Our crews inspect conveyors, pumps and cables in coal mine roadways. Some roadways have to be checked before people go in, after a stoppage or a roof fall. We need a tracked crawler robot with flippers that drives in under radio control, films by its own light, and measures methane, carbon monoxide and oxygen. It works in mud, spray and coal dust, and only in roadways declared free of firedamp. It must warn at 0.3% methane and cut power to its drives and electronics at 0.5%. If it stops, a crew drags it out by hand, so its mass matters.

We build our own field equipment, 30 of these a year, in a sheet-metal and machining shop. No machine there can bore a whole robot body in one set-up, and there is no money for moulds. Parts and labour should stay near €24,000 a robot.

| Need | Target or limit |
|---|---|
| Length, flippers folded, for the van | 900 mm at most |
| Width, through ventilation doors | 850 mm at most |
| Height, under conveyors | 550 mm at most |
| Mass without payload | 70 kg |
| Payload on the roof | 10 kg |
| Slope with payload, rolling resistance 0.15 | 30° |
| Step; open drain | 200 mm; 350 mm |
| Speed | 0.5 m/s at least |
| Rated torque at each track's drive axle; at a flipper axis | 34 N·m; 170 N·m |
| Supply and run time | 24 V, 2.3 h at a mean 250 W |
| Charging, body closed | our 29.2 V, 8 A chargers |
| Sealing | IP65 |

The designer's answer:

**What the roadway asks of the drives**

I size for 81 kg, because a first sum of the pieces comes out above the 70 kg target. With 10 kg of payload the weight is 91 × 9.81 = 893 N. On a 30° slope the tracks must pull 893 × (0.5 + 0.15 × 0.87) = 563 N. At the cords' radius of 92.6 mm that is 26 N·m a side. To raise the robot on flippers that point outward, each pair carries half the weight at 244 mm: 446 × 0.244 = 109 N·m. The brief's ratings of 34 and 170 N·m cover both.

**A 350 mm drain in a 900 mm robot**

The robot crosses a drain if it reaches further than the drain's width both ahead of and behind its centre of gravity. Tracks alone would need 700 mm between axles. With 108 mm of track beyond each axle, that makes 916 mm, which is too long. Front flippers alone leave only 300 mm behind the centre on a 600 mm wheelbase. So there are four flippers, and the wheelbase stays at 600 mm.

Each flipper reaches 294 mm from its axle. Two make 588 mm, so front and rear fold inward on one line with about 12 mm between them, or 8 mm with both tips drawn right out. With the tips down on the floor, the robot reaches about 537 mm each way. Raised to 45°, a flipper's lower run extends up to about 250 mm, above the edge of a 200 mm step.

**Two motions through one axle**

A reducer outboard at each flipper would add about 80 mm a side to the 732 mm width, and 892 mm won't pass the doors. It would also take four flipper drives. The cost aim decides for two: left and right flippers share one motor and one worm reducer in the middle of the hull.

Their 25 mm half shafts run out through hollow 40 mm axles, which carry the main and flipper sprockets. The flipper tracks therefore need no motor of their own, but always run with the main tracks.

The shaft occupies the axle's centre, so the track gearmotor stands 72 mm to one side and drives through a 24:48 spur pair.

**From motor to ground**

- **Tracks:** a 250 W motor gives 0.8 N·m. Through 25:1 and 2:1, at 88% and 98%, that is 34.5 N·m. At 3,000 rpm the axle turns once a second, and 582 mm of track makes 0.58 m/s. At the 68 N·m peak the tooth force is 68/0.048 = 1,420 N, about half of what the gearhead's taper rollers bear.
- **Flippers:** 0.64 N·m through 15:1 and 40:1, at 92% and 52%, gives 184 N·m. The reducer is rated at 180, and its clutch slips at 200. One snagged flipper can take all 200 N·m. The shaft's weakest section is the 22.6 mm neck over the 18 mm threaded bore, at 148 MPa in torsion. Hardened 420 stainless yields in shear above about 500 MPa, which covers the notches of neck and thread too, and it resists the mud.
- **Axle bearings:** they stand 42.5 mm apart, the outer one inside the dished main sprocket. With the clutch's 200 N·m on one flipper, the tip pushes with 200/0.244 = 820 N, and the outer bearing carries 820 × 151/42.5 = 2,910 N. A 6008 bears about 11 kN at rest.
- **Keys:** a single 12 × 8 key would leave 1 mm of wall in the hollow axle. Two 8 × 7 keys for each sprocket leave 2 mm.

**A hull that needs no line boring**

The hull is laser-cut, folded and welded S355: 2 mm floor, 2.5 mm sides, and 6 mm pads behind the axles. A moulded body is ruled out by the brief. Aluminium of the same thickness would save about 9 kg of an estimated 14 kg hull, but it softens beside its welds, where the axles and flipper drives load it. So the hull stays steel, and its mass is part of what I ask the buyer below.

Welding moves the four axle seats, and the shop can't bore them in line. So each half shaft rests only in the worm wheel and in one short bush in its axle. The reducer floats by 1 mm in its screw holes, and is tightened once both shafts are in. The same half shaft serves all four corners.

Four grips of 10 mm round bar are welded to the hull's ends; without them a crew would have only tracks and hood to pull at. Each leaves 35 mm for a gloved hand and stays inside the tracks' outline, so that a step meets the tracks first.

**Keeping the tracks on**

Two sprung road wheels a side back the lower run, with 26 mm of travel. On a ridge the robot may rest on one pair, 446 N a wheel. At full travel each spring is squeezed 14.4 mm at 33.6 N/mm, which is 484 N and about 940 MPa. That calls for good wire and shot peening.

The main tracks are tensioned by jacking up their carrier rollers, so the driven axles stay fixed. A flipper's tip axle is pushed out by a fork and a draw screw, and doesn't rely on friction against a knock. HDPE rails back the flipper tracks between their wheels, so a step's edge meets supported rubber.

Sprockets and wheels are turned from 6061 and hard anodised. At 120 a year of each, bar stock saves casting tools. The rubber tracks are bought endless.

**Dry inside, seeing outside**

A camera mast would soon use up the 550 mm of headroom, so the main camera sits behind a window at 355 mm. The hood is folded 1.5 mm aluminium, lower at the rear for the payload. Foam gaskets are squeezed from 3 to 2 mm onto spacers, which sets the squeeze whatever the screw torque. Screws through the skin have bonded seals. Each axle has a greased labyrinth ahead of a double-lip seal.

**Power, gas and leads**

Two 12.8 V, 25 Ah lithium iron phosphate batteries in series suit the 29.2 V charger and hold 640 Wh. A contactor behind an 80 A fuse feeds four servo drivers. At 0.5% methane the controller releases the main switch and the contactor opens.

Downhill, the motors feed back into the batteries or, when these are full or cut off, into a brake resistor with its heat sink on the rear wall. I estimate 65 K over still air at 140 W, still to be tested.

Motor leads rise through the open middle of the hull. No wire enters a flipper. Leads to the hood have slack to lift it 150 mm and unplug them.

**Building and opening it**

Weld, ream and coat the hull. Then fit the loose flipper drives, the axle units, the track drives and the half shafts, and tighten the reducers. Swing arms, main tracks, rollers and flippers follow from outside. Batteries, electronics tray and hood come next, and the fin guard last. The outer flipper plate comes off with its hub, and the rest of the flipper after one circlip. There is no hatch: service inside means taking out 22 screws.

**Check against the brief**

- Length 816 mm, width 732 mm over the screw heads, height 460 mm over the antennas: met.
- Mass: missed, at an estimated 81 kg. Even an aluminium hull would leave 81 − 9 = 72 kg, so I ask the buyer: will 81 do?
- Dragging out by hand: missed. The grips give hold, but the track brakes stay shut until they get a hand release.
- Payload 10 kg: met for drive torque. A loose load slides off on a slope, so it must bring a saddle, held by longer ledge screws.
- Slope: torque met for a straight climb, 26 of 34 N·m. Turning on the slope and grip are to be tested; grip needs a friction of at least 0.58 + 0.15 = 0.73.
- Step and drain: the geometry allows both; to be tested.
- Speed 0.58 m/s: met.
- Rated torque: met on paper, flippers at 180 N·m by the reducer's limit and 184 by the motor's, tracks at 34.5 N·m; these margins are thinner than the gears' efficiencies are known, so both are to be tested.
- Supply and run time: 24 V nominal, met; 640 × 0.9/250 = 2.3 h, met on paper with nothing to spare; to be tested.
- Charging with the body closed: met, 8 A through a 10 A socket in the hull's rear wall.
- IP65, and the methane warning: to be tested.
- Radio control, filming by its own light, carbon monoxide and oxygen: radio, cameras, lamps and a probe for all three gases are fitted; their range, pictures and readings are unproven until tried in a roadway.
- Methane cut-off: missed ahead of the contactor, where the leads and the control board's input stay live; to be tested for all behind them.
- Cost: not costed; prices of parts and hours of labour must be summed against the €24,000 before release. Two flipper drives in place of four, folded sheet and the common half shaft serve it.

Weak spots: the robot is not flameproof and has light alloy outside, which can spark on rusty steel; the buyer must say whether the mine's rules admit that. After a methane trip the leads ahead of the contactor stay live, and the brakes hold the robot where it stands. So the batteries need protection boards that cut off at the trip too and wake at the start button, and the track brakes a hand release, worked from outside, that grips again when let go. Still to be worked out are how one signal switches two boards in series, how the charger wakes them, and how the release reaches the brakes inside the sealed hull. Until then the cut-off misses those leads. Dragging then turns the motors, which feed the drivers again, so the crew must first measure less than 0.5% methane. The heat sink gets hot in coal dust; a thermal switch stops the robot at 120 °C. Bare, its fins would reach 25 + 65 = 90 °C in air of 25 °C. To spare hands, a slotted guard stands 10 mm off them, of stainless steel because that carries little heat from the wall. Two holes in its top let a long hex key down to the ledge screws below. Its underside is open, 213 − 201 = 12 mm above the ledge, so a bare fingertip can still touch the fins' lower ends. Its front and sides must come down by 11 mm, which leaves a slit of about 8 mm at the front. The cooling must be tested with it, dust included, and so must the heat of the guard and of the wall beside it. All motors peaking together would draw an estimated 122 A, above the main fuse, so the controller must limit their sum; that is still to be programmed. A flipper track has only 4 mm of take-up; if trials stretch it further, the tip slots must grow.

Still missing from the model that follows:

- Brake release and battery cut-off: no release without them.
- Fin guard: front and sides 11 mm lower, before anyone works near it with bare hands.
- Mass: release waits for the buyer's answer.

design.py (build123d, millimetres) builds the pieces and their assembly, and ends with product, the parts list, where each made piece names the folder of its shop programs. Its other words: bodies: what moves as one, the first standing still; joins: how the copies of a body hold; joints: a tree, each at 0 in the pose drawn; stops: copies that meet at the end of a range; couples: gears, screws, belts and cables; springs: their two ends; cables: drawn only; order: each copy with the way it comes from, and how far; show: about six seconds of the product at work; yearly: how many are made in a year; spec: the ratings, loads, sizes and flows of such a product; drives: what moves each axis; tools: tool points with their payload. Part 1 of 4:

FILE: design.py
"""Tracked mine inspection robot with four flippers. The front faces -y, the robot's left is +x."""

from collections import defaultdict
from functools import cache
from math import acos, asin, atan2, cos, degrees, hypot, pi, radians, sin, tan

from build123d import *


# ---------------------------------------------------------------- tracks
WHEELBASE = 600
AXLE_Y = WHEELBASE / 2
POCKETS = 16
MAIN_LUGS, FLIPPER_LUGS = 49, 25
SPROCKET_R, TIP_R = 91, 36
CORD = 1.6  # cords above the track's inner face
CARCASS, RIB_H, FLIPPER_RIB_H, RIB_FOOT, RIB_TOP = 7, 10, 7, 14, 8
LUG_R, MAIN_LUG_W, FLIPPER_LUG_W = 7, 30, 22  # drive lugs
HORN_H, HORN_W, HORN_FOOT, HORN_TOP = 15, 12, 12, 7  # guide horns
POCKET_R, POCKET_EDGE = 7.6, 2  # pockets of the sprockets
AXLE_Z = SPROCKET_R + CARCASS + RIB_H
MAIN_X, MAIN_W = 237, 90
FLIPPER_X, FLIPPER_W, FLIPPER_L = 332, 48, 244  # stowed, front and rear ribs pass by 11.6, and by 7.6 with both tips drawn right out
FLIPPER_ANGLE = 45 + 90 / POCKETS
STOWED = round(180 - FLIPPER_ANGLE)

# ---------------------------------------------------------------- hull
HULL_X, HULL_Y, HULL_BOTTOM, HULL_TOP = 182, 362, 50, 192
HULL_CHAMFER = 20
FLOOR_T, SIDE_T, RIM_T, PAD_T, WEB_SHEET = 2, 2.5, 4, 6, 3  # ribs and cheeks share one sheet
WALL_X = HULL_X - SIDE_T
FLOOR_Z = HULL_BOTTOM + FLOOR_T
RIM_X, RIM_Y, RIM_W = HULL_X + 2, HULL_Y + 2, 20
RIM_TOP = HULL_TOP + RIM_T
RIB_Y, RIB_HIGH, SIDE_RIB = 188, 24, 18  # cross ribs, and the depth of the side ribs
GRIP_D, GRIP_OUT, GRIP_HALF, GRIP_BEND, GRIP_X, GRIP_Z = 10, 40, 60, 15, 100, 95  # 35 clear for a gloved hand, and inside the tracks' outline
GASKET_T, GASKET_GAP, SPACER_RING = 3, 2, 7  # closed-cell EPDM foam, squeezed by a third down to spacers on the screws
GASKET_SUNK, GASKET_HOLE = (GASKET_T - GASKET_GAP) / 2, SPACER_RING - 0.3
BONDED_SEALS = {3: (3.6, 4.7, 7.5), 4: (4.5, 5.4, 7), 6: (6.7, 8.2, 11)}  # under every screw that passes the skin: bore, lip, outside
BONDED_T, BONDED_LIP = 1, 1.3
PANEL_SEAL_T, PANEL_GAP = 2, 1.5  # rubber washers of what is mounted through the skin, free and squeezed
CLINCH_HOLE = {4: 5.4, 5: 6.4, 6: 8.75}
CLEAR = {3: 3.4, 4: 4.5, 5: 5.5, 6: 6.6, 8: 9}  # ISO 273 clearance holes

# ---------------------------------------------------------------- cover and head
SKIN_T, SKIN_R, FLANGE_T = 1.5, 1.5, 3
FLANGE_Z = RIM_TOP + GASKET_GAP
DECK_Z = FLANGE_Z + FLANGE_T
COVER_X, TAIL_Y, RISER_Y, SEAM_Y, FACE_Y, NOSE_Y = 165, 328, 5, -192, -280, -339
LOW_ROOF, HIGH_ROOF, STEP_Z = 358, 412, 292
COVER_START, HEAD_END = SEAM_Y + GASKET_GAP / 2, SEAM_Y - GASKET_GAP / 2
SKIN_X = COVER_X - SKIN_T
FLANGE_IN = 5
COVER_LINE = [(COVER_START, HIGH_ROOF), (RISER_Y, HIGH_ROOF), (RISER_Y, LOW_ROOF), (TAIL_Y, LOW_ROOF), (TAIL_Y, DECK_Z)]
HEAD_LINE = [(NOSE_Y, DECK_Z), (NOSE_Y, STEP_Z), (FACE_Y, STEP_Z), (FACE_Y, HIGH_ROOF), (HEAD_END, HIGH_ROOF)]
LEDGE_X, LEDGE_Y, LEDGE_END_X = 174.5, 352, 45  # ledge screws
COVER_SCREWS = [(s * LEDGE_X, LEDGE_Y - 105 * k) for s in (-1, 1) for k in range(6)] + [(s * LEDGE_END_X, LEDGE_Y) for s in (-1, 1)]
HEAD_SCREWS = [(s * LEDGE_X, 74 * k - LEDGE_Y) for s in (-1, 1) for k in range(3)] + [(s * LEDGE_END_X, -LEDGE_Y) for s in (-1, 1)]
FRAME_W = 30  # frames at the seam
SEAM_SCREWS = [(s * 145, z) for s in (-1, 1) for z in (230, 311, 392)] + [(s * 48, 392) for s in (-1, 1)]
WINDOW_L, WINDOW_H, WINDOW_Z = 244, 46, 355
GLASS = (264, 62, 4)
WINDOW_FRAME = (298, 94)
WINDOW_STUDS = [(s * 141, 0) for s in (-1, 1)] + [(s * 70, v * 39) for s in (-1, 0, 1) for v in (-1, 1)]  # flush under the paint
BRACKET_T, SHELF_W, SHELF_L, SHELF_DROP = 2, 48, 36, 20  # camera shelf
CAMERA = (44, 40, 30)
CAMERA_SCREWS = [(s * 14, 24) for s in (-1, 1)]
LAMP_X, LAMP_Z, LAMP_D, LAMP_OUT, LENS_D, LENS_SEAT = 102, 244, 64, 15, 54, 8
LAMP_THREAD, LAMP_TAIL, LAMP_BORE = 50, 12, 42  # M50 x 1.5
STEP_MID = -310
STEP_SCREW_X, STEP_SCREW_GAP = 98, 20
VENT_THREAD, DOME_THREAD, PROBE_THREAD, PANEL_THREAD, SMA_THREAD = 12, 16, 30, 22, 6.35  # M12, M16, M30, 22 mm panel units, SMA 1/4-36
ANTENNAS, ANTENNA_H, ANTENNA_OUT = [(-237, 377), (-220, 377)], 83, 23
PROBE_AT = (-240, 300)  # gas probe in the left wall
REAR_PANEL = {"Stop button": (135, 320), "Start button": (135, 268), "Breather": (-130, 320)}  # in the cover's rear wall
CHARGE_X, ISOLATOR_X, POWER_Z = 70, 118, 162  # in the hull's rear wall, so that no battery lead goes to the hood

# ---------------------------------------------------------------- axles: stations along x from the middle plane
AXLE_D, AXLE_BORE, AXLE_WAIST, COLLAR_D = 40, 28, 27, 48
AXLE_IN, IDLER_IN, AXLE_OUT, IDLER_BORE = 138, 167.5, 323, 33
GEAR_IN, GEAR_W = 144, 18
MAIN_BEARING = (40, 68, 15)  # 6008
HOUSING_IN, HOUSING_OUT, HOUSING_D, HOUSING_NOSE = WALL_X - PAD_T, 242, 80, 76
HOUSING_FLANGE, HOUSING_FLANGE_T, HOUSING_PCD, PAD_FLATS = 114, 8, 92, 96
HOUSING_FIT = HOUSING_D + 0.1
OUTER_BEARING, SEAL_AT = 216, 233
COLLAR_IN, COLLAR_OUT = OUTER_BEARING + MAIN_BEARING[2], 246
MAIN_HUB_END, FLIPPER_BOSS, HUB_BOSS = 280, 283, 54
CLIP_RECESS, RECESS_BOSS, RECESS_BOSS_L = 58, 67, 4  # room for the circlip in the flipper sprocket's web
CIRCLIPS = {40: (37.5, 1.85, 1.75, 4.4, 6), 25: (23.9, 1.3, 1.2, 3, 4.4)}  # DIN 471: groove, its width, thickness, back, lug
CLIP_GROOVE, CLIP_GROOVE_W = CIRCLIPS[AXLE_D][:2]
END_PLAY = 0.3
GEAR_CLIP, BEARING_CLIP = (x - END_PLAY - CLIP_GROOVE_W for x in (GEAR_IN, HOUSING_IN))
KEY_W, KEY_H, KEY_SUNK, KEY_PROUD = 8, 7, 4, 3.3  # DIN 6885 8 x 7; the axle is hollow, so each sprocket has two of these for one 12 x 8
KEYSEAT_W = KEY_W - 0.03  # P9: a key is tapped in, and stays while its hub slides on
GEAR_KEY, SPROCKET_KEYS, SPROCKET_KEY_L = (157, 22), {"main": 263, "flipper": 299}, 28  # middles and lengths
ORING, ORING_CORD = 104, 2  # outside the housing's screws
ORING_GROOVE_W, ORING_GROOVE_DEPTH = 2.7, 1.55
SHAFT_D, SHAFT_BORE, BUSH_D, BUSH_L = 25, 16, 28, 15
SHAFT_FIT, BUSH_BORE = SHAFT_D - 0.03, SHAFT_D + 0.03  # f7 for a wrapped bush ISO 3547, and its bore once pressed in
SHAFT_SEAL = (25, 32, 7)
SHAFT_WAIST, WAIST_RAMP = (23, 182, 294), 4  # relieved where nothing runs on it
MUD_GAP, MUD_WALL, MUD_LAP, HUB_LAP = 0.75, 2, 6, 3  # greased labyrinths ahead of the axle seal and the shaft seal
THRUST_T, SUPPORT_T = 1.5, 2
SPLINE_MODULE, SPLINE_TEETH, SPLINE_ANGLE, SPLINE_SHIFT = 1, 24, 30, -0.05  # DIN 5480 W 25 x 1 x 30 x 24 x 8f, which passes through the bush and the seal
SPLINE_L, SPLINE_RUN_OUT, SPLINE_PLAY = 17, 9, 0.06
PLUG_THREAD, PLUG_PITCH, PLUG_L = 18, 1.5, 21  # M18 x 1.5
MAIN_SPROCKET_W, FLIPPER_SPROCKET_W, CUP_D, CUP_WALL = 48, 30, 162, 2.5
WEB_HOLES, WEB_HOLE_D, WEB_HOLE_R = 6, 38, 53
WEB_T = 4
FLIPPER_FACES = (FLIPPER_X - FLIPPER_SPROCKET_W / 2, FLIPPER_X + FLIPPER_SPROCKET_W / 2)
SPROCKET_CLIPS = {"main": MAIN_HUB_END + END_PLAY, "flipper": FLIPPER_FACES[0] + END_PLAY}

# ---------------------------------------------------------------- drives
MODULE, PINION_TEETH, GEAR_TEETH, BACKLASH = 2, 24, 48, 0.1
PINION_Y = AXLE_Y - MODULE * (PINION_TEETH + GEAR_TEETH) / 2
MOTOR_SHAFT, PINION_SHAFT, MOTOR_KEY, MOTOR_PILOT, MOTOR_PCD, MOTOR_D, GEARHEAD = 14, 16, 5, 40, 52, 57, 62
GEARHEAD_X, MOUNT_T = 132, 8
MOUNT_HALF, MOUNT_GAP, MOUNT_LEG = 41, 29, 50
MOUNT_SCREWS = [(u, v * 35) for u in (23, -12) for v in (-1, 1)]
MOUNT_DOWELS = [(6, v * 35) for v in (-1, 1)]
WORM_CENTRES, WORM_WHEEL, WORM_CASE, WORM_HALF, WORM_FACE, WORM_TAIL, WORM_PCD, WORM_RATIO = 60, 98, 108, 40, 72, 37, 80, 40
CHEEK_TOP, CHEEK_OPENING, CHEEK_FLOAT, CHEEK_WASHER = 44, 50, 1, (8.4, 21, 4)
WORM_FLANGE_HOLES = 50
ENCODER_EARS, ENCODER_L, ROTOR_SCREW = 72, 20, 24.5

# ---------------------------------------------------------------- flippers
PLATE_T, PLATE_GAP = 4, 50
PLATE_IN, PLATE_OUT = FLIPPER_X - PLATE_GAP / 2, FLIPPER_X + PLATE_GAP / 2
PLATE_ROOT, PLATE_RUN, PLATE_NOSE, PLATE_LAP = 66, (47, 247), (280, 16), 1  # the plate laps the track's edge, and stays 6 under the foot of its ribs
PLATE_WINDOW = [(74, -45), (226, -18), (226, 18), (74, 45)]
HUB_PCD, HUB_FLANGE, HUB_FLANGE_T, HUB_D = 88, 100, 8, 45
HUB_DOWEL, HUB_DOWEL_PCD, HUB_DOWEL_DEPTH = (8, 10), 84, 3  # blind in the outer plate
PLATE_BEARING, PLATE_SHOULDERS = (55, 72, 9), (59, 68)  # 61811, and the shoulders of its rings
PLATE_BUSH_D, PLATE_BUSH_PCD, PLATE_RECESS, SHIELD_T, SHIELD_GAP = 90, 81, 1.5, 1.5, 0.5
TAPER = asin((SPROCKET_R - TIP_R) / FLIPPER_L)
SKID_LINE = [(37, 2), (43, 0), (209, 0), (215, 2), (215, 4), (206, 11), (198, 23), (68, 23), (37, 4)]  # along the run and under it: a rail from wheel to wheel
SKID_T, SKID_DEPTH, SPACER_AT, SKID_PINS_AT = 10, 15, 142, (78, 195)
SPACER_D, SPACER_SHOULDER, SKID_PIN = 10, 12, (8, 55)  # the pins lie blind in both plates

# ---------------------------------------------------------------- tensioners
# Both axles are fixed. Each main track is tensioned by its two carrier rollers, which a jack screw lifts; they take up 8 of its length.
ROLLER_Y, ROLLER_LIFT, ROLLER_SLOT = -18, 10, (-2, 38)  # lifted by 10, they give a new track 120 N
ROLLER_HEAD, JACK_L, JACK_POST_Z, JACK_POST_D, JACK_POST_L, JACK_SPIGOT = 22, 60, 150, 14, 12, 8
# Each tip axle is pushed along its slots by a fork, which a screw draws toward a bar in the tip wheel's groove.
TIP_SLOT = (-4, 2)  # 8 of a flipper track's length to fit it, 4 to take up
FORK_BACK, FORK_BASE, FORK_LEG, FORK_H, FORK_NOTCH, FORK_CORNER, FORK_PLAY = 39, 10, 2.5, 18, 4, 3.5, 0.2
DRAW_BAR_BACK, DRAW_BAR_DEEP, DRAW_BAR_T, DRAW_BAR_EYE, DRAW_BAR_FLAT = 36, 12, 20, 6, 13

# ---------------------------------------------------------------- suspension
UNITS_Y = (-163, 12)
PIVOT_Z, ARM_REACH, ARM_T, ARM_DROOP, ARM_SWING = 100, 80, 6, -4, 14
ROAD_R, ROLLER_R, WHEEL_W, TIP_W, TREAD_T = 38, 26, 56, 42, 3
ROAD_Z, ROLLER_LEVEL = AXLE_Z - SPROCKET_R + ROAD_R, AXLE_Z + SPROCKET_R - ROLLER_R
ROLLER_Z = ROLLER_LEVEL + ROLLER_LIFT
WHEEL_BEARING = (12, 28, 8)  # 6001
PIN_D, WHEEL_COLLAR, WHEEL_COLLAR_L, WHEEL_SHIELD, WHEEL_SIDE = 12, 16, 10, 34, 2
SLEEVE_BORE, SLEEVE_D, SLEEVE_OVER = 12.2, 15, 0.1  # between the inner rings, and so much longer than the wheel's shoulders are apart
AXLE_SHORT = 0.3  # an axle's screws clamp its collars, inner rings and sleeve
WASHER, END_WASHER = (6.4, 12, 1.6), (6.4, 18, 1.6)  # ISO 7089 and ISO 7093 for M6
ARM_GAP = WHEEL_W + 2 * WHEEL_SIDE
HANGER_X, HANGER_T = MAIN_X + MAIN_W / 2 + 4, 6
HANGER_LINE = [(-14, 86), (14, 86), (28, 116), (28, 134), (14, 160), (14, 221), (-31, 221), (-31, 126)]
BAR_FRONT, BAR_REAR, BAR_Z, BAR_H, BAR_T, BAR_R, BAR_SCREWS, BAR_SCREW_Z = -12, 62, 138, 26, 2.5, 4, (5, 19), 124  # spring bar
BAR_WINDOW, BAR_WINDOW_AT = (62, 26), (225, 13)  # mud falls through
SPRING_AT, SPRING_D, SPRING_WIRE, SPRING_COILS, SPRING_FITTED, SPRING_FREE = 42, 19, 3, 6, 46, 50  # 140 N at the wheel, 450 N on reaching the buffer
BUFFER, STAY_AT, STAY_D = (25, 40), (39, -19), 14
ARM_BUSH_D, ARM_BUSH_FLANGE, PIVOT_BOSS_D = 14, 1, 22
BOSS_SPIGOT, BOSS_SPIGOT_L, BOSS_DEPTH = 16, 6, 16

# ---------------------------------------------------------------- batteries and electronics
BATTERY, BATTERY_X, BATTERY_Y = (77, 181, 167), 97, -91
CRADLE_T, CRADLE_H, CRADLE_LIP, CRADLE_SCREW, CRADLE_WALL, CRADLE_WINDOW = 1, 36, 62, 54, 64, (40, 150)
STRAP_W, FOAM_L, FOAM_T, FOAM_GAP = 30, 60, 5, 3.5  # foam on five sides takes up the tolerance of the battery's case
CRADLE_HALF, CRADLE_END = BATTERY[0] / 2 + FOAM_GAP, BATTERY[1] / 2 + FOAM_GAP
CHOPPER, CHOPPER_Y, CHOPPER_FOOT, CHOPPER_PLUGS, CHOPPER_HOLES = (80, 50, 26), 105, 3, [(28, -12), (28, 12)], [(0, -32), (0, 32)]
# The brake resistor lies inside the cover's rear wall and its sink outside, both on heat paste: at 140 W the sink settles 65 K over still air, its guard left out.
SINK, SINK_Z, FIN_H, FIN_FOOT, FIN_TIP, FIN_PITCH = (174, 116, 4), 282, 30, 2.2, 1.6, 10
SINK_STUDS = [(u * LEDGE_END_X, v * 32) for u in (-1, 1) for v in (-1, 1)]
RESISTOR, RESISTOR_FOOT, RESISTOR_STUDS, RESISTOR_PLUG = (42, 60, 20), (68, 60, 4), [(-28.5, 0), (28.5, 0)], (12, 18)
GUARD_T, GUARD_GAP, GUARD_HALF, GUARD_FOOT, GUARD_SLOT, GUARD_KEY_HOLE = 1, 10, 94, 16, 6, 10  # a ledge screw passes the key hole on its key
GUARD_OUT, GUARD_TOP = SINK[2] + FIN_H + GUARD_GAP + GUARD_T, SINK[1] / 2 + GUARD_GAP + GUARD_T
GUARD_STUDS = [(u * (GUARD_HALF + GUARD_FOOT / 2), v * 40) for u in (-1, 1) for v in (-1, 1)]
BATTERY_TOP = FLOOR_Z + CRADLE_T + BATTERY[2]
TRAY_X, TRAY_FRONT, TRAY_REAR, TRAY_T, TRAY_LIP, DAMPER = 150, 50, 322, 2, 16, 15
TRAY_MOUNTS = [(s * 137, y) for s in (-1, 1) for y in (60, 312)]
TRAY_Z = RIM_TOP + DAMPER + TRAY_T
# units on the tray: size, their M4 holes, and where they stand
TRAY_UNITS = {
    "Servo driver": ((34, 112, 76), [(0, -45), (0, 45)], [(x, 142) for x in (-126, -84, -42, 0)]),
    "Computer": ((110, 88, 42), [(u, v) for u in (-45, 45) for v in (-34, 34)], [(-88, 256)]),
    "Radio": ((24, 88, 60), [(0, -34), (0, 34)], [(-14, 256)]),
    "Terminal block": ((36, 80, 30), [(0, -30), (0, 30)], [(46, 150)]),
    "Contactor": ((60, 46, 52), [(-22, 0), (22, 0)], [(108, 168)]),
    "Main fuse": ((64, 26, 22), [(-22, 0), (22, 0)], [(108, 105)]),
    "Branch fuse": ((36, 16, 20), [(-12, 0), (12, 0)], [(48, 96), (106, 72)]),
    "Precharge fuse": ((36, 16, 20), [(-12, 0), (12, 0)], [(114, 131)]),
}
BOARD, BOARD_AT, BOARD_LIFT = (120, 80, 1.6), (76, 256), 8
BOARD_PLUGS = {"supply": (-42, -31), "contactor": (-24, -31), "lamps": (-8, -31), "gas": (10, -31), "can": (27, -31), "enable": (42, -31),
               "computer": (-42, 31), "radio": (-24, 31), "stop": (-8, 31), "serial": (10, 31)}
BOARD_HOLES = [(u * 55, v * 35) for u in (-1, 1) for v in (-1, 1)]

ON_FLOOR = (Align.CENTER, Align.CENTER, Align.MIN)


# ================================================================ outlines that several pieces share
def bolt_circle(pcd, count, start=0):
    return [(pcd / 2 * cos(radians(start + 360 * k / count)), pcd / 2 * sin(radians(start + 360 * k / count))) for k in range(count)]


def chamfered(line):
    """(d, z) points of a turned line; a third number breaks that corner."""
    points = []
    for k, (d, z, *edge) in enumerate(line):
        if not edge:
            points.append((d, z))
            continue
        before = line[k - 1][:2] if k else None
        after = line[k + 1][:2] if k + 1 < len(line) else None
        for other in (before, after):
            run = hypot((other[0] - d) / 2, other[1] - z)
            points.append((d + (other[0] - d) * edge[0] / run, z + (other[1] - z) * edge[0] / run))
    return points


def stepped(steps, bore=False, edge=0.5):
    """The turned line of (d, from, to) steps, with a lead-in on every edge that stands out."""
    way = 1 if bore else -1
    line = [(steps[0][0] + way * 4 * edge, steps[0][1])]
    for k, (d, start, end) in enumerate(steps):
        for z, other in ((start, k - 1), (end, k + 1)):
            rise = (steps[other][0] - d) * way if 0 <= other < len(steps) else 4 * edge
            line.append((d, z, edge) if edge and rise > 2 * edge else (d, z))
    line.append((steps[-1][0] + way * 4 * edge, steps[-1][2]))
    return chamfered(line)[1:-1]


def section(outside, inside=(), edge=0.5):
    """Half section of a turned piece about z."""
    inner = stepped(inside, True, edge) if inside else [(0, outside[0][1]), (0, outside[-1][2])]
    return half_section(stepped(outside, False, edge) + inner[::-1])


def half_section(points):
    with BuildSketch(Plane.XZ, mode=Mode.PRIVATE) as sketch:
        Polygon(*[(d / 2, z) for d, z in points], align=None)
    return sketch.sketch


def rounded(corners):
    """A face through (x, y) corners; a third number rounds that corner."""
    with BuildSketch(mode=Mode.PRIVATE) as sketch:
        area = sum(a[0] * b[1] - b[0] * a[1] for a, b in zip(corners, corners[1:] + corners[:1]))
        Polygon(*[c[:2] for c in (corners if area > 0 else corners[::-1])], align=None)
        for radius in {c[2] for c in corners if len(c) > 2}:
            spots = [Vector(c[:2]) for c in corners if c[2:] == (radius,)]
            fillet([v for v in sketch.vertices() if any((Vector(v) - p).length < 1e-4 for p in spots)], radius)
    return sketch.sketch


def folds(line, t, r, inner=False):
    """Corners of one face of a folded sheet whose metal lies to the right of the line."""
    ways = [(Vector(b) - Vector(a)).normalized() for a, b in zip(line, line[1:])]
    corners = []
    for point, a, b in zip(line, ways[:1] + ways, ways + ways[-1:]):
        shift = Vector(a.Y + b.Y, -a.X - b.X) / (1 + a.dot(b)) * t * inner
        turn = a.cross(b).Z
        radius = () if abs(turn) < 1e-6 else (r + t * ((turn < 0) != inner),)
        corners.append((point[0] + shift.X, point[1] + shift.Y, *radius))
    return corners


def folded(line, t, r):
    return rounded(folds(line, t, r) + folds(line, t, r, True)[::-1])


def drill(points, d, z0, z1, plane=Plane.XY):
    """Pins for plain holes, to be subtracted from the part that is being built."""
    with BuildPart(mode=Mode.PRIVATE) as pins:
        with Locations(*[plane.location * Pos(x, y, z0) for x, y in points]):
            Cylinder(d / 2, z1 - z0, align=ON_FLOOR)
    return pins.part


def tapped(size, depth):
    """A blind tapped hole down from z = 0: thread, tap drill and its point."""
    core, floor = TAP_DRILL[size], depth + 3 * PITCHES[size]
    with BuildPart(mode=Mode.PRIVATE) as hole:
        revolve(half_section([(0, 0), (size, 0), (size, -depth), (core, -depth), (core, -floor), (0, -floor - core / 2 / tan(radians(70)))]), Axis.Z)
    return hole.part


PITCHES = {3: 0.5, 4: 0.7, 5: 0.8, 6: 1, 8: 1.25}
TAP_DRILL = {3: 2.5, 4: 3.3, 5: 4.2, 6: 5, 8: 6.8}
POST_THREAD, SHAFT_THREAD = 15, 14  # tapped depths
FLIP = Rot(180, 0, 0)


def keyseat(d, middle, length):
    """The room of a round-ended key in a shaft along z, on its +x side."""
    with BuildPart(mode=Mode.PRIVATE) as seat:
        with BuildSketch(Plane.YZ.offset(d / 2 - KEY_SUNK)):
            with Locations((0, middle)):
                SlotOverall(length, KEYSEAT_W, rotation=90)
        extrude(amount=KEY_H)
    return seat.part


def keyway(width, reach, z0, z1):
    with BuildPart(mode=Mode.PRIVATE) as way:
        with Locations((0, 0, z0)):
            Box(reach, width, z1 - z0, align=(Align.MIN, Align.CENTER, Align.MIN))
    return way.part


def ring(bore, outside, width, edge=0.3):
    with BuildPart() as p:
        revolve(section([(outside, 0, width)], [(bore, 0, width)], edge), Axis.Z)
    return p.part


# ================================================================ hull
HULL_LINE = [(HULL_Y, HULL_TOP), (HULL_Y, HULL_BOTTOM + HULL_CHAMFER), (HULL_Y - HULL_CHAMFER, HULL_BOTTOM),
             (HULL_CHAMFER - HULL_Y, HULL_BOTTOM), (-HULL_Y, HULL_BOTTOM + HULL_CHAMFER), (-HULL_Y, HULL_TOP)]
SIDE_DOWELS = [(PINION_Y - u, AXLE_Z + v) for u, v in MOUNT_DOWELS]
BAR_HOLES = [(u, BAR_SCREW_Z) for u in BAR_SCREWS]
UNIT_HOLES = [(0, PIVOT_Z), *BAR_HOLES]
HOUSING_HOLES = bolt_circle(HOUSING_PCD, 6)
DOWEL_D, DOWEL_L, DOWEL_FIT = 5, 12, 5.03
DOWEL_SEAT, HUB_DOWEL_SEAT = (d - 0.02 for d in (DOWEL_D, HUB_DOWEL[0]))  # press seats in aluminium for dowels ISO 2338 m6


def make_hull_floor():
    with BuildPart() as p:
        with BuildSketch(Plane.YZ):
            add(folded(HULL_LINE, FLOOR_T, FLOOR_T))
        extrude(amount=WALL_X, both=True)
        add(drill([(CHARGE_X, POWER_Z), (ISOLATOR_X, POWER_Z)], PANEL_THREAD + 0.5, -HULL_Y, FLOOR_T - HULL_Y, Plane.XZ), mode=Mode.SUBTRACT)
        add(drill([(x, CHOPPER_Y + y) for x, y in CHOPPER_HOLES], 4, HULL_BOTTOM, FLOOR_Z), mode=Mode.SUBTRACT)
    return p.part


def make_hull_side():
    """Each bearing housing passes through it and seats in its pad."""
    with BuildPart() as p:
        with BuildSketch():
            add(rounded(folds(HULL_LINE, FLOOR_T, FLOOR_T)))
            with Locations((-AXLE_Y, AXLE_Z), (AXLE_Y, AXLE_Z)):
                Circle(HOUSING_D / 2 + 0.6, mode=Mode.SUBTRACT)
                with Locations(*HOUSING_HOLES):
                    Circle(CLEAR[6] / 2, mode=Mode.SUBTRACT)
            with Locations(*[(y, PIVOT_Z) for y in UNITS_Y]):
                Circle(BOSS_SPIGOT / 2 + 0.1, mode=Mode.SUBTRACT)
            with Locations(*[(PINION_Y - u, AXLE_Z + v) for u, v in MOUNT_SCREWS]):
                Circle(CLEAR[6] / 2, mode=Mode.SUBTRACT)
            with Locations(*SIDE_DOWELS):
                Circle(DOWEL_FIT / 2, mode=Mode.SUBTRACT)
        extrude(amount=SIDE_T)
    return p.part


def make_side_rib():
    """Stands behind a spring bar, and leads its moment to floor and rim."""
    high = HULL_TOP - FLOOR_Z
    with BuildPart() as p:
        extrude(rounded([(0, 4), (4, 0), (SIDE_RIB, 0), (SIDE_RIB, 0.7 * high), (10, high), (4, high), (0, high - 4)]), WEB_SHEET / 2, both=True)
    return p.part


def make_bearing_pad(stock=0):
    with BuildPart() as p:
        with BuildSketch():
            RegularPolygon(PAD_FLATS / 2, 6, major_radius=False)
            fillet(vertices(), 12)
            Circle(HOUSING_FIT / 2 - stock, mode=Mode.SUBTRACT)
            with Locations(*HOUSING_HOLES):
                Circle(3, mode=Mode.SUBTRACT)
        extrude(amount=PAD_T)
    return p.part


def rim_outline(hole):
    with BuildSketch(mode=Mode.PRIVATE) as sketch:
        RectangleRounded(2 * RIM_X, 2 * RIM_Y, 3)
        RectangleRounded(2 * (RIM_X - RIM_W), 2 * (RIM_Y - RIM_W), 4, mode=Mode.SUBTRACT)
        with Locations(*COVER_SCREWS, *HEAD_SCREWS):
            Circle(hole / 2, mode=Mode.SUBTRACT)
    return sketch.sketch


def make_hull_rim():
    with BuildPart() as p:
        with BuildSketch():
            add(rim_outline(4))
            with Locations(*[(x + 14 * x / abs(x), y) for x, y in TRAY_MOUNTS]):  # lugs for the tray
                SlotOverall(44, 16)
            with Locations(*TRAY_MOUNTS):
                Circle(2, mode=Mode.SUBTRACT)
        extrude(amount=RIM_T)
    return p.part


def make_hull_gasket():
    with BuildPart() as p:
        extrude(rim_outline(GASKET_HOLE), GASKET_T)
    return p.part


def make_cross_rib():
    with BuildPart() as p:
        with BuildSketch():
            add(rounded([(-WALL_X, 5), (5 - WALL_X, 0), (WALL_X - 5, 0), (WALL_X, 5), (WALL_X, RIB_HIGH), (-WALL_X, RIB_HIGH)]))
        extrude(amount=WEB_SHEET)
    return p.part


def make_grip():
    """Round bar bent to a U, whose legs stand on the hull's end."""
    bend = GRIP_BEND * (1 - cos(pi / 4))
    left = [(-GRIP_HALF, 0), (-GRIP_HALF, GRIP_OUT - GRIP_BEND), (bend - GRIP_HALF, GRIP_OUT - bend), (GRIP_BEND - GRIP_HALF, GRIP_OUT)]
    right = [(-x, z) for x, z in left[::-1]]
    with BuildPart() as p:
        with BuildLine(Plane.XZ):
            Line(*left[:2])
            ThreePointArc(*left[1:])
            Line(left[-1], right[0])
            ThreePointArc(*right[:3])
            Line(*right[2:])
        with BuildSketch(Plane.XY):
            with Locations((-GRIP_HALF, 0)):
                Circle(GRIP_D / 2)
        sweep()
    return p.part


WORM_HOLES = bolt_circle(WORM_PCD, 4, 45)


def make_worm_cheek():
    """Takes the flipper torque to the end wall, floor and cross rib. The reducer floats in its holes until the half shafts have aligned it."""
    wall, rib, low = HULL_Y - FLOOR_T - AXLE_Y, RIB_Y + WEB_SHEET - AXLE_Y, FLOOR_Z - AXLE_Z
    with BuildPart() as p:
        with BuildSketch():
            add(rounded([(rib, low), (wall - HULL_CHAMFER - 2, low), (wall, low + HULL_CHAMFER + 2), (wall, CHEEK_TOP), (-CHEEK_TOP, CHEEK_TOP, 10), (rib, low + RIB_HIGH)]))
            Circle(CHEEK_OPENING / 2, mode=Mode.SUBTRACT)
            with Locations(*WORM_HOLES):
                Circle(4 + CHEEK_FLOAT, mode=Mode.SUBTRACT)
        extrude(amount=WEB_SHEET)
    return p.part


def make_battery_cradle():
    half, end = CRADLE_HALF + CRADLE_T, CRADLE_END + CRADLE_T
    with BuildPart() as p:
        with BuildSketch(Plane.XZ):
            add(folded([(CRADLE_LIP, CRADLE_H - CRADLE_T), (half, CRADLE_H - CRADLE_T), (half, 0), (-half, 0), (-half, CRADLE_H - CRADLE_T), (-CRADLE_LIP, CRADLE_H - CRADLE_T)], CRADLE_T, CRADLE_T))
        extrude(amount=CRADLE_WALL / 2, both=True)
        with BuildSketch(Plane.YZ):  # end stops
            add(folded([(end, CRADLE_H), (end, 0), (-end, 0), (-end, CRADLE_H)], CRADLE_T, CRADLE_T))
        extrude(amount=CRADLE_WALL / 2, both=True)
        with BuildSketch():
            RectangleRounded(*CRADLE_WINDOW, 6)
        extrude(amount=CRADLE_T, mode=Mode.SUBTRACT)
        add(drill([(-CRADLE_SCREW, 0), (CRADLE_SCREW, 0)], CLINCH_HOLE[5], 0, CRADLE_H), mode=Mode.SUBTRACT)
    return p.part


STRAP_H, STRAP_R = BATTERY_TOP + FOAM_GAP + CRADLE_T - FLOOR_Z - CRADLE_H, 2


def make_battery_strap():
    half, top = CRADLE_HALF + CRADLE_T, STRAP_H
    with BuildPart() as p:
        with BuildSketch(Plane.XZ):
            add(folded([(-CRADLE_LIP, CRADLE_T), (-half, CRADLE_T), (-half, top), (half, top), (half, CRADLE_T), (CRADLE_LIP, CRADLE_T)], CRADLE_T, STRAP_R))
        extrude(amount=STRAP_W / 2, both=True)
        add(drill([(-CRADLE_SCREW, 0), (CRADLE_SCREW, 0)], CLEAR[5], 0, CRADLE_T), mode=Mode.SUBTRACT)
    return p.part


def make_battery_pad():
    with BuildPart() as p:
        with BuildSketch():
            RectangleRounded(FOAM_L, STRAP_W, 2)
        extrude(amount=FOAM_T)
    return p.part


def make_electronics_tray():
    with BuildPart() as p:
        with BuildSketch(Plane.XZ.offset(-TRAY_REAR)):
            add(folded([(TRAY_X, TRAY_LIP), (TRAY_X, 0), (-TRAY_X, 0), (-TRAY_X, TRAY_LIP)], TRAY_T, TRAY_T))
        extrude(amount=TRAY_REAR - TRAY_FRONT)
        add(drill([(x + u, y + v) for _, holes, spots in TRAY_UNITS.values() for x, y in spots for u, v in holes], CLEAR[4], 0, TRAY_T), mode=Mode.SUBTRACT)
        add(drill(TRAY_MOUNTS, CLEAR[4], 0, TRAY_T), mode=Mode.SUBTRACT)
        add(drill([(BOARD_AT[0] + u, BOARD_AT[1] + v) for u, v in BOARD_HOLES], 4.2, 0, TRAY_T), mode=Mode.SUBTRACT)
    return p.part


def make_control_board():
    with BuildPart() as p:
        with BuildSketch():
            Rectangle(*BOARD[:2])
            with Locations(*BOARD_HOLES):
                Circle(1.6, mode=Mode.SUBTRACT)
        extrude(amount=BOARD[2])
    return p.part


# ================================================================ cover and head
def make_cover_roof():
    with BuildPart() as p:
        with BuildSketch(Plane.YZ):
            add(folded(COVER_LINE, SKIN_T, SKIN_R))
        extrude(amount=SKIN_X, both=True)
        for name, spot in REAR_PANEL.items():
            add(drill([spot], (VENT_THREAD if name == "Breather" else PANEL_THREAD) + 0.5, -TAIL_Y, SKIN_T - TAIL_Y, Plane.XZ), mode=Mode.SUBTRACT)
        add(drill([(x, SINK_Z + z) for x, z in SINK_STUDS + RESISTOR_STUDS + GUARD_STUDS], 4, -TAIL_Y, SKIN_T - TAIL_Y, Plane.XZ), mode=Mode.SUBTRACT)
    return p.part


def sink_outline():
    """Across the fins. Two are left out, for the sink's nuts and for the driver on the ledge screws below."""
    half, base = SINK[0] / 2, SINK[2]
    count = int(half / FIN_PITCH + 0.5)
    fins = [x for k in range(-count, count) if abs(x := (k + 0.5) * FIN_PITCH) != LEDGE_END_X]
    fin = [(-FIN_FOOT / 2, base), (-FIN_TIP / 2, base + FIN_H), (FIN_TIP / 2, base + FIN_H), (FIN_FOOT / 2, base)]
    return [(half, base), (half, 0), (-half, 0), (-half, base), *[(x + u, v) for x in fins for u, v in fin]]


def make_heat_sink():
    with BuildPart() as p:
        with BuildSketch(Plane.XZ):
            add(rounded(sink_outline()))
        extrude(amount=SINK[1] / 2, both=True)
        add(drill(SINK_STUDS, CLEAR[4], 0, SINK[2]), mode=Mode.SUBTRACT)
    return p.part


def make_fin_guard():
    """Keeps hands off the fins, but not yet a bare fingertip from below; y points up. Air passes its slots, and a hex key the two holes in its top."""
    slots, key_y = [(k + 0.5) * FIN_PITCH for k in range(-9, 9)], LEDGE_Y - TAIL_Y
    foot = GUARD_HALF + GUARD_FOOT
    with BuildPart() as p:
        with BuildSketch(Plane.XZ.offset(2 * GUARD_T - GUARD_TOP)):
            add(folded([(-foot, GUARD_T), (-GUARD_HALF, GUARD_T), (-GUARD_HALF, GUARD_OUT), (GUARD_HALF, GUARD_OUT), (GUARD_HALF, GUARD_T), (foot, GUARD_T)], GUARD_T, GUARD_T))
        extrude(amount=2 * GUARD_TOP - 2 * GUARD_T)
        with BuildSketch(Plane.YZ):  # the top, folded back toward the wall
            add(folded([(0, GUARD_OUT), (GUARD_TOP, GUARD_OUT), (GUARD_TOP, 2)], GUARD_T, GUARD_T))
        extrude(amount=GUARD_HALF - 2 * GUARD_T, both=True)
        with BuildSketch(Plane.XY.offset(GUARD_OUT - GUARD_T)):
            with Locations(*[(x, v * 32) for x in slots for v in (-1, 1)]):
                SlotOverall(56, GUARD_SLOT, rotation=90)
        extrude(amount=GUARD_T, mode=Mode.SUBTRACT)
        with BuildSketch(Plane.XZ.offset(-GUARD_TOP)):
            with Locations(*[(x, key_y) for x in slots]):
                SlotOverall(32, GUARD_SLOT, rotation=90)
            with Locations((-LEDGE_END_X, key_y), (LEDGE_END_X, key_y)):
                Circle(GUARD_KEY_HOLE / 2)
        extrude(amount=GUARD_T, mode=Mode.SUBTRACT)
        add(drill(GUARD_STUDS, CLEAR[4], 0, GUARD_T), mode=Mode.SUBTRACT)
    return p.part


def make_cover_side():
    with BuildPart() as p:
        extrude(rounded(folds(COVER_LINE, SKIN_T, SKIN_R) + [(COVER_START, DECK_Z)]), SKIN_T)
    return p.part


def make_head_front():
    with BuildPart() as p:
        with BuildSketch(Plane.YZ):
            add(folded(HEAD_LINE, SKIN_T, SKIN_R))
        extrude(amount=SKIN_X, both=True)
        with BuildSketch(Plane.XZ.offset(-FACE_Y)):
            with Locations((0, WINDOW_Z)):
                SlotOverall(WINDOW_L, WINDOW_H)
                with Locations(*WINDOW_STUDS):
                    Circle(2)
        extrude(amount=-SKIN_T, mode=Mode.SUBTRACT)
        add(drill([(-LAMP_X, LAMP_Z), (LAMP_X, LAMP_Z)], LAMP_THREAD + 0.5, -NOSE_Y - SKIN_T, -NOSE_Y, Plane.XZ), mode=Mode.SUBTRACT)
        add(drill([(0, STEP_MID)], DOME_THREAD + 0.5, STEP_Z - SKIN_T, STEP_Z), mode=Mode.SUBTRACT)
        add(drill([(s * STEP_SCREW_X, STEP_MID + v * STEP_SCREW_GAP / 2) for s in (-1, 1) for v in (-1, 1)], CLEAR[3], STEP_Z - SKIN_T, STEP_Z), mode=Mode.SUBTRACT)
    return p.part


def head_side(holes, d):
    with BuildPart() as p:
        extrude(rounded(folds(HEAD_LINE, SKIN_T, SKIN_R) + [(HEAD_END, DECK_Z)]), SKIN_T)
        add(drill(holes, d, 0, SKIN_T), mode=Mode.SUBTRACT)
    return p.part


def make_head_right_side():
    return head_side(ANTENNAS, 6.5)


def make_head_left_side():
    return head_side([PROBE_AT], PROBE_THREAD + 0.5)


def ledge(seam, wall, end, screws):
    """The U-shaped flange under a hood, open toward the seam."""
    inner, back = COVER_X - FLANGE_IN, wall - FLANGE_IN * end / abs(end)
    with BuildPart() as p:
        extrude(rounded([(-RIM_X, seam), (-RIM_X, end, 3), (RIM_X, end, 3), (RIM_X, seam), (inner, seam), (inner, back, 4), (-inner, back, 4), (-inner, seam)]), FLANGE_T)
        add(drill(screws, CLEAR[4], 0, FLANGE_T), mode=Mode.SUBTRACT)
    return p.part


def make_cover_flange():
    return ledge(COVER_START, TAIL_Y, RIM_Y, COVER_SCREWS)


def make_head_flange():
    return ledge(HEAD_END, NOSE_Y, -RIM_Y, HEAD_SCREWS)


def arch(half, foot, top, t, hole):
    inner, under = SKIN_X - FRAME_W, HIGH_ROOF - SKIN_T - FRAME_W
    with BuildPart() as p:
        extrude(rounded([(-half, foot), (-inner, foot), (-inner, under, 8), (inner, under, 8), (inner, foot), (half, foot), (half, top), (-half, top)]), t)
        add(drill(SEAM_SCREWS, hole, 0, t), mode=Mode.SUBTRACT)
    return p.part


def make_seam_frame():
    return arch(SKIN_X, DECK_Z, HIGH_ROOF - SKIN_T, FLANGE_T, CLINCH_HOLE[4])


def make_seam_gasket():
    """Its toes fill the slit between the two flanges."""
    with BuildPart() as p:
        add(arch(COVER_X, FLANGE_Z, HIGH_ROOF, GASKET_T, GASKET_HOLE))
        with Locations(*[(s * (COVER_X + RIM_X) / 2, FLANGE_Z + FLANGE_T / 2) for s in (-1, 1)]):
            Box(RIM_X - COVER_X, FLANGE_T, GASKET_T, align=ON_FLOOR)
    return p.part


def window_blank(hole=GASKET_HOLE):
    with BuildSketch(mode=Mode.PRIVATE) as sketch:
        RectangleRounded(*WINDOW_FRAME, 6)
        with Locations(*WINDOW_STUDS):
            Circle(hole / 2, mode=Mode.SUBTRACT)
    return sketch.sketch


def make_window_gasket():
    with BuildPart() as p:
        with BuildSketch():
            add(window_blank())
            SlotOverall(WINDOW_L + 2, WINDOW_H + 2, mode=Mode.SUBTRACT)
        extrude(amount=GASKET_T)
    return p.part


def make_window_surround():
    with BuildPart() as p:
        with BuildSketch():
            add(window_blank())
            RectangleRounded(GLASS[0], GLASS[1], 3, mode=Mode.SUBTRACT)
        extrude(amount=GLASS[2])
    return p.part


def make_camera_bracket():
    """Presses the glass on its gasket; the tongue from its opening is folded back as the camera's shelf."""
    sill = -WINDOW_H / 2 - 3
    with BuildPart() as p:
        with BuildSketch():
            add(window_blank(CLEAR[4]))
            SlotOverall(WINDOW_L + 6, WINDOW_H + 6, mode=Mode.SUBTRACT)
        extrude(amount=BRACKET_T)
        with BuildSketch(Plane.YZ):
            add(folded([(-SHELF_DROP, SHELF_L), (-SHELF_DROP, 0), (sill - 1, 0)], BRACKET_T, BRACKET_T))
        extrude(amount=SHELF_W / 2, both=True)
        add(drill(CAMERA_SCREWS, CLEAR[3], SHELF_DROP, SHELF_DROP + BRACKET_T, Plane.XZ), mode=Mode.SUBTRACT)
    return p.part


BEZEL_RELIEF = (LAMP_THREAD - 2.4, -3, 0)
BEZEL = ([(LAMP_THREAD, -LAMP_TAIL, 0), (LAMP_D, 0, LAMP_OUT)], [(LAMP_BORE, -LAMP_TAIL, LAMP_OUT - LENS_SEAT), (LENS_D + 0.2, LAMP_OUT - LENS_SEAT, LAMP_OUT)], 1)


def groove(d, z0, z1):
    """What a grooving tool takes out, down to d."""
    with BuildPart(mode=Mode.PRIVATE) as cut:
        revolve(half_section([(d, z0), (d + 60, z0), (d + 60, z1), (d, z1)]), Axis.Z)
    return cut.part


def make_lamp_bezel():
    with BuildPart() as p:
        revolve(section(*BEZEL), Axis.Z)
        add(groove(*BEZEL_RELIEF), mode=Mode.SUBTRACT)
    return p.part


# ================================================================ axles
SEAL_SEAT = AXLE_OUT - SHAFT_SEAL[2]
HOUSING_SEAT = MAIN_BEARING[1] - 0.02  # N7 for bearing 6008
HOUSING_NECK = HULL_X + HOUSING_FLANGE_T
HOUSING = ([(HOUSING_D, HOUSING_IN, HULL_X), (HOUSING_FLANGE, HULL_X, HOUSING_NECK), (HOUSING_NOSE, HOUSING_NECK, HOUSING_OUT)],
           [(HOUSING_SEAT, HOUSING_IN, HOUSING_IN + MAIN_BEARING[2]), (63, HOUSING_IN + MAIN_BEARING[2], OUTER_BEARING), (HOUSING_SEAT, OUTER_BEARING, HOUSING_OUT)])
MUD_SKIRT = (HOUSING_NOSE + 2 * MUD_GAP, HOUSING_OUT - MUD_LAP, HOUSING_OUT + MUD_GAP)
MUD_SHIELD = ([(MUD_SKIRT[0] + 2 * MUD_WALL, MUD_SKIRT[1], COLLAR_OUT)], [MUD_SKIRT, (COLLAR_D - 0.1, MUD_SKIRT[2], COLLAR_OUT)], 0.3)
JOURNAL = AXLE_D + 0.01  # k5 for bearing 6008
BUSH_AT = SEAL_SEAT - BUSH_L


def axle_sizes(start, bore, clips, keys):
    """Body, circlip grooves, and the keyseats of its two sides."""
    body = ([(JOURNAL, start, COLLAR_IN), (COLLAR_D, COLLAR_IN, COLLAR_OUT), (AXLE_D, COLLAR_OUT, AXLE_OUT)],
            [(bore, start, COLLAR_IN), (AXLE_WAIST, COLLAR_IN, BUSH_AT), (BUSH_D, BUSH_AT, SEAL_SEAT), (SHAFT_SEAL[1], SEAL_SEAT, AXLE_OUT)])
    paired = [(middle, SPROCKET_KEY_L) for middle in SPROCKET_KEYS.values()]
    return body, [(CLIP_GROOVE, z, z + CLIP_GROOVE_W) for z in (*clips, *SPROCKET_CLIPS.values())], (keys + paired, paired)


HOLLOW_AXLE = axle_sizes(AXLE_IN, AXLE_BORE, [GEAR_CLIP, BEARING_CLIP], [GEAR_KEY])
IDLER_AXLE = axle_sizes(IDLER_IN, IDLER_BORE, [BEARING_CLIP], [])
SPLINE_PITCH = SPLINE_MODULE * SPLINE_TEETH
SPLINE_ROOT, SPLINE_BORE, SPLINE_MIDDLE, SPLINE_TIP, SPLINE_D = (SHAFT_D - k * SPLINE_MODULE for k in (2.3, 2, 1.1, 0.2, 0))  # DIN 5480: a hobbed shaft in a broached hub
SPLINE_THICK = SPLINE_MODULE * (pi / 2 + 2 * SPLINE_SHIFT * tan(radians(SPLINE_ANGLE)))
SHAFT_IN = 1.5  # the gap between the two halves takes up the welded hull's width
SPLINES = [(SHAFT_IN, SHAFT_IN + SPLINE_L), (PLATE_OUT - SPLINE_L, PLATE_OUT)]
SHAFT_BODY = (SHAFT_FIT, SPLINES[0][1] + SPLINE_RUN_OUT, SPLINES[1][0] - SPLINE_RUN_OUT)
PLUG_TAPPED = PLUG_L + 2 * PLUG_PITCH
PLUG_DRILLED = (PLUG_THREAD - PLUG_PITCH, PLATE_OUT - PLUG_TAPPED - 3 * PLUG_PITCH, PLATE_OUT - PLUG_TAPPED)
HALF_SHAFT = [(SPLINE_TIP, SHAFT_IN, SHAFT_BODY[1]), SHAFT_BODY, (SPLINE_TIP, SHAFT_BODY[2], PLATE_OUT)]
WAIST_LINE = [(2 * SHAFT_D - SHAFT_WAIST[0], SHAFT_WAIST[1] - WAIST_RAMP), (SHAFT_WAIST[0], SHAFT_WAIST[1] + WAIST_RAMP),
              (SHAFT_WAIST[0], SHAFT_WAIST[2] - WAIST_RAMP), (2 * SHAFT_D - SHAFT_WAIST[0], SHAFT_WAIST[2] + WAIST_RAMP)]
SHAFT_NECKS = [(SPLINE_ROOT - 0.1, *ends) for ends in ((SPLINES[0][1], SHAFT_BODY[1]), (SHAFT_BODY[2], SPLINES[1][0]))]
AXLE_ENDS = {-1: IDLER_IN, 1: AXLE_IN}
SHAFT_CLIPS = {end: x - THRUST_T - SUPPORT_T - END_PLAY - CIRCLIPS[SHAFT_D][1] for end, x in AXLE_ENDS.items()}  # one shaft serves front and rear
SHAFT_GROOVES = [(CIRCLIPS[SHAFT_D][0], z, z + CIRCLIPS[SHAFT_D][1]) for z in SHAFT_CLIPS.values()]
SHAFT_PLUG = ([(PLUG_THREAD, -PLUG_L, 0)], [], 1)
HUB_FIT = AXLE_D + 0.05
MAIN_FACES = (MAIN_X - MAIN_SPROCKET_W / 2, MAIN_X + MAIN_SPROCKET_W / 2)
HORN_GROOVE = (2 * (SPROCKET_R - HORN_H - 1), MAIN_X - HORN_W / 2 - 1, MAIN_X + HORN_W / 2 + 1)
CUP_STEP = (HORN_GROOVE[0] - 2 * CUP_WALL, HORN_GROOVE[1] - CUP_WALL)
MAIN_SPROCKET = ([(2 * SPROCKET_R, *MAIN_FACES), (HUB_BOSS, MAIN_FACES[1], MAIN_HUB_END)], [(CUP_D, MAIN_FACES[0], CUP_STEP[1]), (*CUP_STEP, COLLAR_OUT), (HUB_FIT, COLLAR_OUT, MAIN_HUB_END)])
DISH, DISH_BOSS = (COLLAR_OUT + WEB_T, MAIN_FACES[1]), HUB_BOSS + 0.4
RECESS_BOSS_AT, WEB_FACE = FLIPPER_FACES[0] - RECESS_BOSS_L, FLIPPER_FACES[0] + WEB_T
PLATE_SEAT = (PLATE_IN - PLATE_T + PLATE_RECESS - PLATE_BEARING[2], PLATE_IN - PLATE_T + PLATE_RECESS)
FLIPPER_SPROCKET = ([(PLATE_BEARING[0] + 0.02, FLIPPER_BOSS, PLATE_SEAT[1]), (PLATE_SHOULDERS[0], PLATE_SEAT[1], RECESS_BOSS_AT),  # m5 for bearing 61811
                     (RECESS_BOSS, RECESS_BOSS_AT, FLIPPER_FACES[0]), (2 * SPROCKET_R, *FLIPPER_FACES)],
                    [(HUB_FIT, FLIPPER_BOSS, FLIPPER_FACES[0]), (CLIP_RECESS, FLIPPER_FACES[0], WEB_FACE), (CUP_D, WEB_FACE, FLIPPER_FACES[1])])
GEAR = ([(MODULE * (GEAR_TEETH + 2), GEAR_IN, GEAR_IN + GEAR_W), (52, GEAR_IN + GEAR_W, BEARING_CLIP)], [(AXLE_D + 0.03, GEAR_IN, BEARING_CLIP)])
PINION = ([(MODULE * (PINION_TEETH + 2), GEAR_IN, GEAR_IN + GEAR_W)], [(PINION_SHAFT + 0.03, GEAR_IN, GEAR_IN + GEAR_W)])
GEAR_HOLES, GEAR_HOLE_D, GEAR_DISH, GEAR_DISH_DEPTH = bolt_circle(69, 10, 18), 13, (55, 83), 12
MOTOR_KEY_PROUD = 2.3
PINION_KEYWAY = PINION_SHAFT / 2 + MOTOR_KEY_PROUD
HUB_IN = AXLE_OUT + THRUST_T
HUB_SKIRT = (AXLE_D + 2 * MUD_GAP, AXLE_OUT - HUB_LAP, HUB_IN)
FLIPPER_HUB = ([(HUB_D, HUB_SKIRT[1], PLATE_OUT - HUB_FLANGE_T), (HUB_FLANGE, PLATE_OUT - HUB_FLANGE_T, PLATE_OUT)],
               [HUB_SKIRT, (SHAFT_D + 0.03, HUB_IN, SPLINES[1][0] - 1), (SPLINE_BORE, SPLINES[1][0] - 1, PLATE_OUT)])
HUB_HOLES, HUB_DOWELS, HUB_WEB, HUB_WEB_D = bolt_circle(HUB_PCD, 6, 30), bolt_circle(HUB_DOWEL_PCD, 3), bolt_circle(62, 6, 30), 14

ORING_GROOVE = (ORING + ORING_CORD - ORING_GROOVE_W, ORING + ORING_CORD + ORING_GROOVE_W)


def make_bearing_housing():
    with BuildPart() as p:
        revolve(section(*HOUSING), Axis.Z)
        with BuildSketch(Plane.XY.offset(HULL_X)):
            Circle(ORING_GROOVE[1] / 2)
            Circle(ORING_GROOVE[0] / 2, mode=Mode.SUBTRACT)
        extrude(amount=ORING_GROOVE_DEPTH, mode=Mode.SUBTRACT)
        add(drill(HOUSING_HOLES, CLEAR[6], HULL_X, HOUSING_NECK), mode=Mode.SUBTRACT)
    return p.part


def make_mud_shield():
    """Turns with the axle, and laps the housing's nose."""
    return turned(*MUD_SHIELD)


def hollow_axle(body, grooves, keyseats):
    with BuildPart() as p:
        revolve(section(*body), Axis.Z)
        for cut in grooves:
            add(groove(*cut), mode=Mode.SUBTRACT)
        for angle, seats in zip((0, 180), keyseats):
            for middle, length in seats:
                add(keyseat(AXLE_D, middle, length).rotate(Axis.Z, angle), mode=Mode.SUBTRACT)
    return p.part


def make_hollow_axle():
    return hollow_axle(*HOLLOW_AXLE)


def make_idler_axle():
    return hollow_axle(*IDLER_AXLE)


def spline_flanks(play=0):
    """Three points on each flank, round the shaft from a gap on +x."""
    angle = radians(SPLINE_ANGLE)
    involute = lambda a: tan(a) - a
    half = lambda d: (SPLINE_THICK - play) / SPLINE_PITCH + involute(angle) - involute(acos(SPLINE_PITCH * cos(angle) / d))
    at = lambda d, a: (d / 2 * cos(a), d / 2 * sin(a))
    return [[at(d, 2 * pi * (k + 0.5) / SPLINE_TEETH - s * half(d)) for d in (SPLINE_ROOT, SPLINE_MIDDLE, SPLINE_D)[::s]] for k in range(SPLINE_TEETH) for s in (1, -1)]


@cache
def spline_outline(play=0):
    flanks = spline_flanks(play)
    with BuildSketch(mode=Mode.PRIVATE) as sketch:
        with BuildLine():
            for flank, following in zip(flanks, flanks[1:] + flanks[:1]):
                ThreePointArc(*flank)
                Line(flank[-1], following[0])
        make_face()
    return sketch.sketch


def splined_bore(z0, z1):
    with BuildPart(mode=Mode.PRIVATE) as bore:
        with BuildSketch(Plane.XY.offset(z0)):
            add(spline_outline())
        extrude(amount=z1 - z0)
    return bore.part


def make_half_shaft():
    """A tube that rests in the worm wheel and in one bush at its far end, so that it follows the welded hull."""
    with BuildPart() as p:
        revolve(section(HALF_SHAFT), Axis.Z)
        add(turned([(SHAFT_BORE, SHAFT_IN, PLUG_DRILLED[1]), PLUG_DRILLED, (PLUG_THREAD, PLUG_DRILLED[2], PLATE_OUT)]), mode=Mode.SUBTRACT)
        revolve(half_section(WAIST_LINE), Axis.Z, mode=Mode.SUBTRACT)
        for cut in SHAFT_NECKS + SHAFT_GROOVES:
            add(groove(*cut), mode=Mode.SUBTRACT)
        with BuildSketch(*[Plane.XY.offset(start) for start, _ in SPLINES]):
            Circle(SHAFT_D / 2 + 1)
            add(spline_outline(SPLINE_PLAY), mode=Mode.SUBTRACT)
        extrude(amount=SPLINE_L, mode=Mode.SUBTRACT)
    return p.part


def make_shaft_plug():
    """Closes the half shaft, and takes the flipper's centre screw in a blind hole."""
    with BuildPart() as p:
        revolve(section(*SHAFT_PLUG), Axis.Z)
        add(tapped(8, SHAFT_THREAD), mode=Mode.SUBTRACT)
    return p.part


@cache
def sprocket_outline():
    with BuildSketch(mode=Mode.PRIVATE) as sketch:
        Circle(SPROCKET_R)
        with PolarLocations(SPROCKET_R, POCKETS):
            Circle(POCKET_R, mode=Mode.SUBTRACT)
        fillet([v for v in sketch.vertices() if abs(hypot(v.X, v.Y) - SPROCKET_R) < 1e-3], POCKET_EDGE)
    return sketch.sketch


WEB = bolt_circle(2 * WEB_HOLE_R, WEB_HOLES, 30)


def sprocket(body, cuts=()):
    start, end = body[0][0][1], body[0][-1][2]
    with BuildPart() as p:
        revolve(section(*body), Axis.Z)
        for cut in cuts:
            add(cut, mode=Mode.SUBTRACT)
        with BuildSketch(Plane.XY.offset(start)):
            Circle(SPROCKET_R + 1)
            add(sprocket_outline(), mode=Mode.SUBTRACT)
            with Locations(*WEB):
                Circle(WEB_HOLE_D / 2)
        extrude(amount=end - start, mode=Mode.SUBTRACT)
        with PolarLocations(0, 2):
            add(keyway(KEY_W, AXLE_D / 2 + KEY_PROUD, start, end), mode=Mode.SUBTRACT)
    return p.part


def make_main_sprocket():
    return sprocket(MAIN_SPROCKET, [groove(*HORN_GROOVE), turned([(CUP_D, *DISH)], [(DISH_BOSS, *DISH)])])


def make_flipper_sprocket():
    return sprocket(FLIPPER_SPROCKET)


def tooth_gaps(teeth):
    """The gaps between involute teeth of 20 degrees, with a tooth on +x."""
    pitch, base = MODULE * teeth / 2, MODULE * teeth / 2 * cos(radians(20))
    root, tip = pitch - 1.25 * MODULE, pitch + MODULE + 0.3
    involute = lambda r: tan(acos(min(base / r, 1))) - acos(min(base / r, 1))
    half = lambda r: (pi * MODULE / 2 + BACKLASH) / 2 / pitch - involute(pitch) + involute(r)
    at = lambda r, a: (r * cos(a), r * sin(a))
    foot = root + 0.45 * MODULE
    radii = [foot + (tip - foot) * k / 5 for k in range(6)]
    with BuildSketch(mode=Mode.PRIVATE) as gap:
        with BuildLine():
            for s in (-1, 1):
                flank = Spline(*[at(r, s * half(r)) for r in radii])
                TangentArc(flank @ 0, at(root, s * half(foot) * 0.2), tangent=-(flank % 0))
            Line(at(root, -half(foot) * 0.2), at(root, half(foot) * 0.2))
            Line(at(tip, -half(tip)), at(tip, half(tip)))
        make_face()
    return [gap.sketch.rotate(Axis.Z, (k + 0.5) * 360 / teeth) for k in range(teeth)]


def spur(body, teeth, key, reach, holes=()):
    with BuildPart() as p:
        revolve(section(*body), Axis.Z)
        with BuildSketch(Plane.XY.offset(GEAR_IN)):
            add(tooth_gaps(teeth))
            for hole in holes:
                with Locations(hole):
                    Circle(GEAR_HOLE_D / 2)
        extrude(amount=GEAR_W, mode=Mode.SUBTRACT)
        add(keyway(key, reach, GEAR_IN, body[0][-1][2]), mode=Mode.SUBTRACT)
    return p.part


def make_gear():
    hub, rim = ([(d, GEAR_IN, GEAR_IN + GEAR_DISH_DEPTH)] for d in GEAR_DISH)
    with BuildPart() as p:
        add(spur(GEAR, GEAR_TEETH, KEY_W, AXLE_D / 2 + KEY_PROUD, GEAR_HOLES))
        add(turned(rim, hub), mode=Mode.SUBTRACT)
    return p.part


def make_pinion():
    return spur(PINION, PINION_TEETH, MOTOR_KEY, PINION_KEYWAY)


MOTOR_HOLES = bolt_circle(MOTOR_PCD, 4, 45)
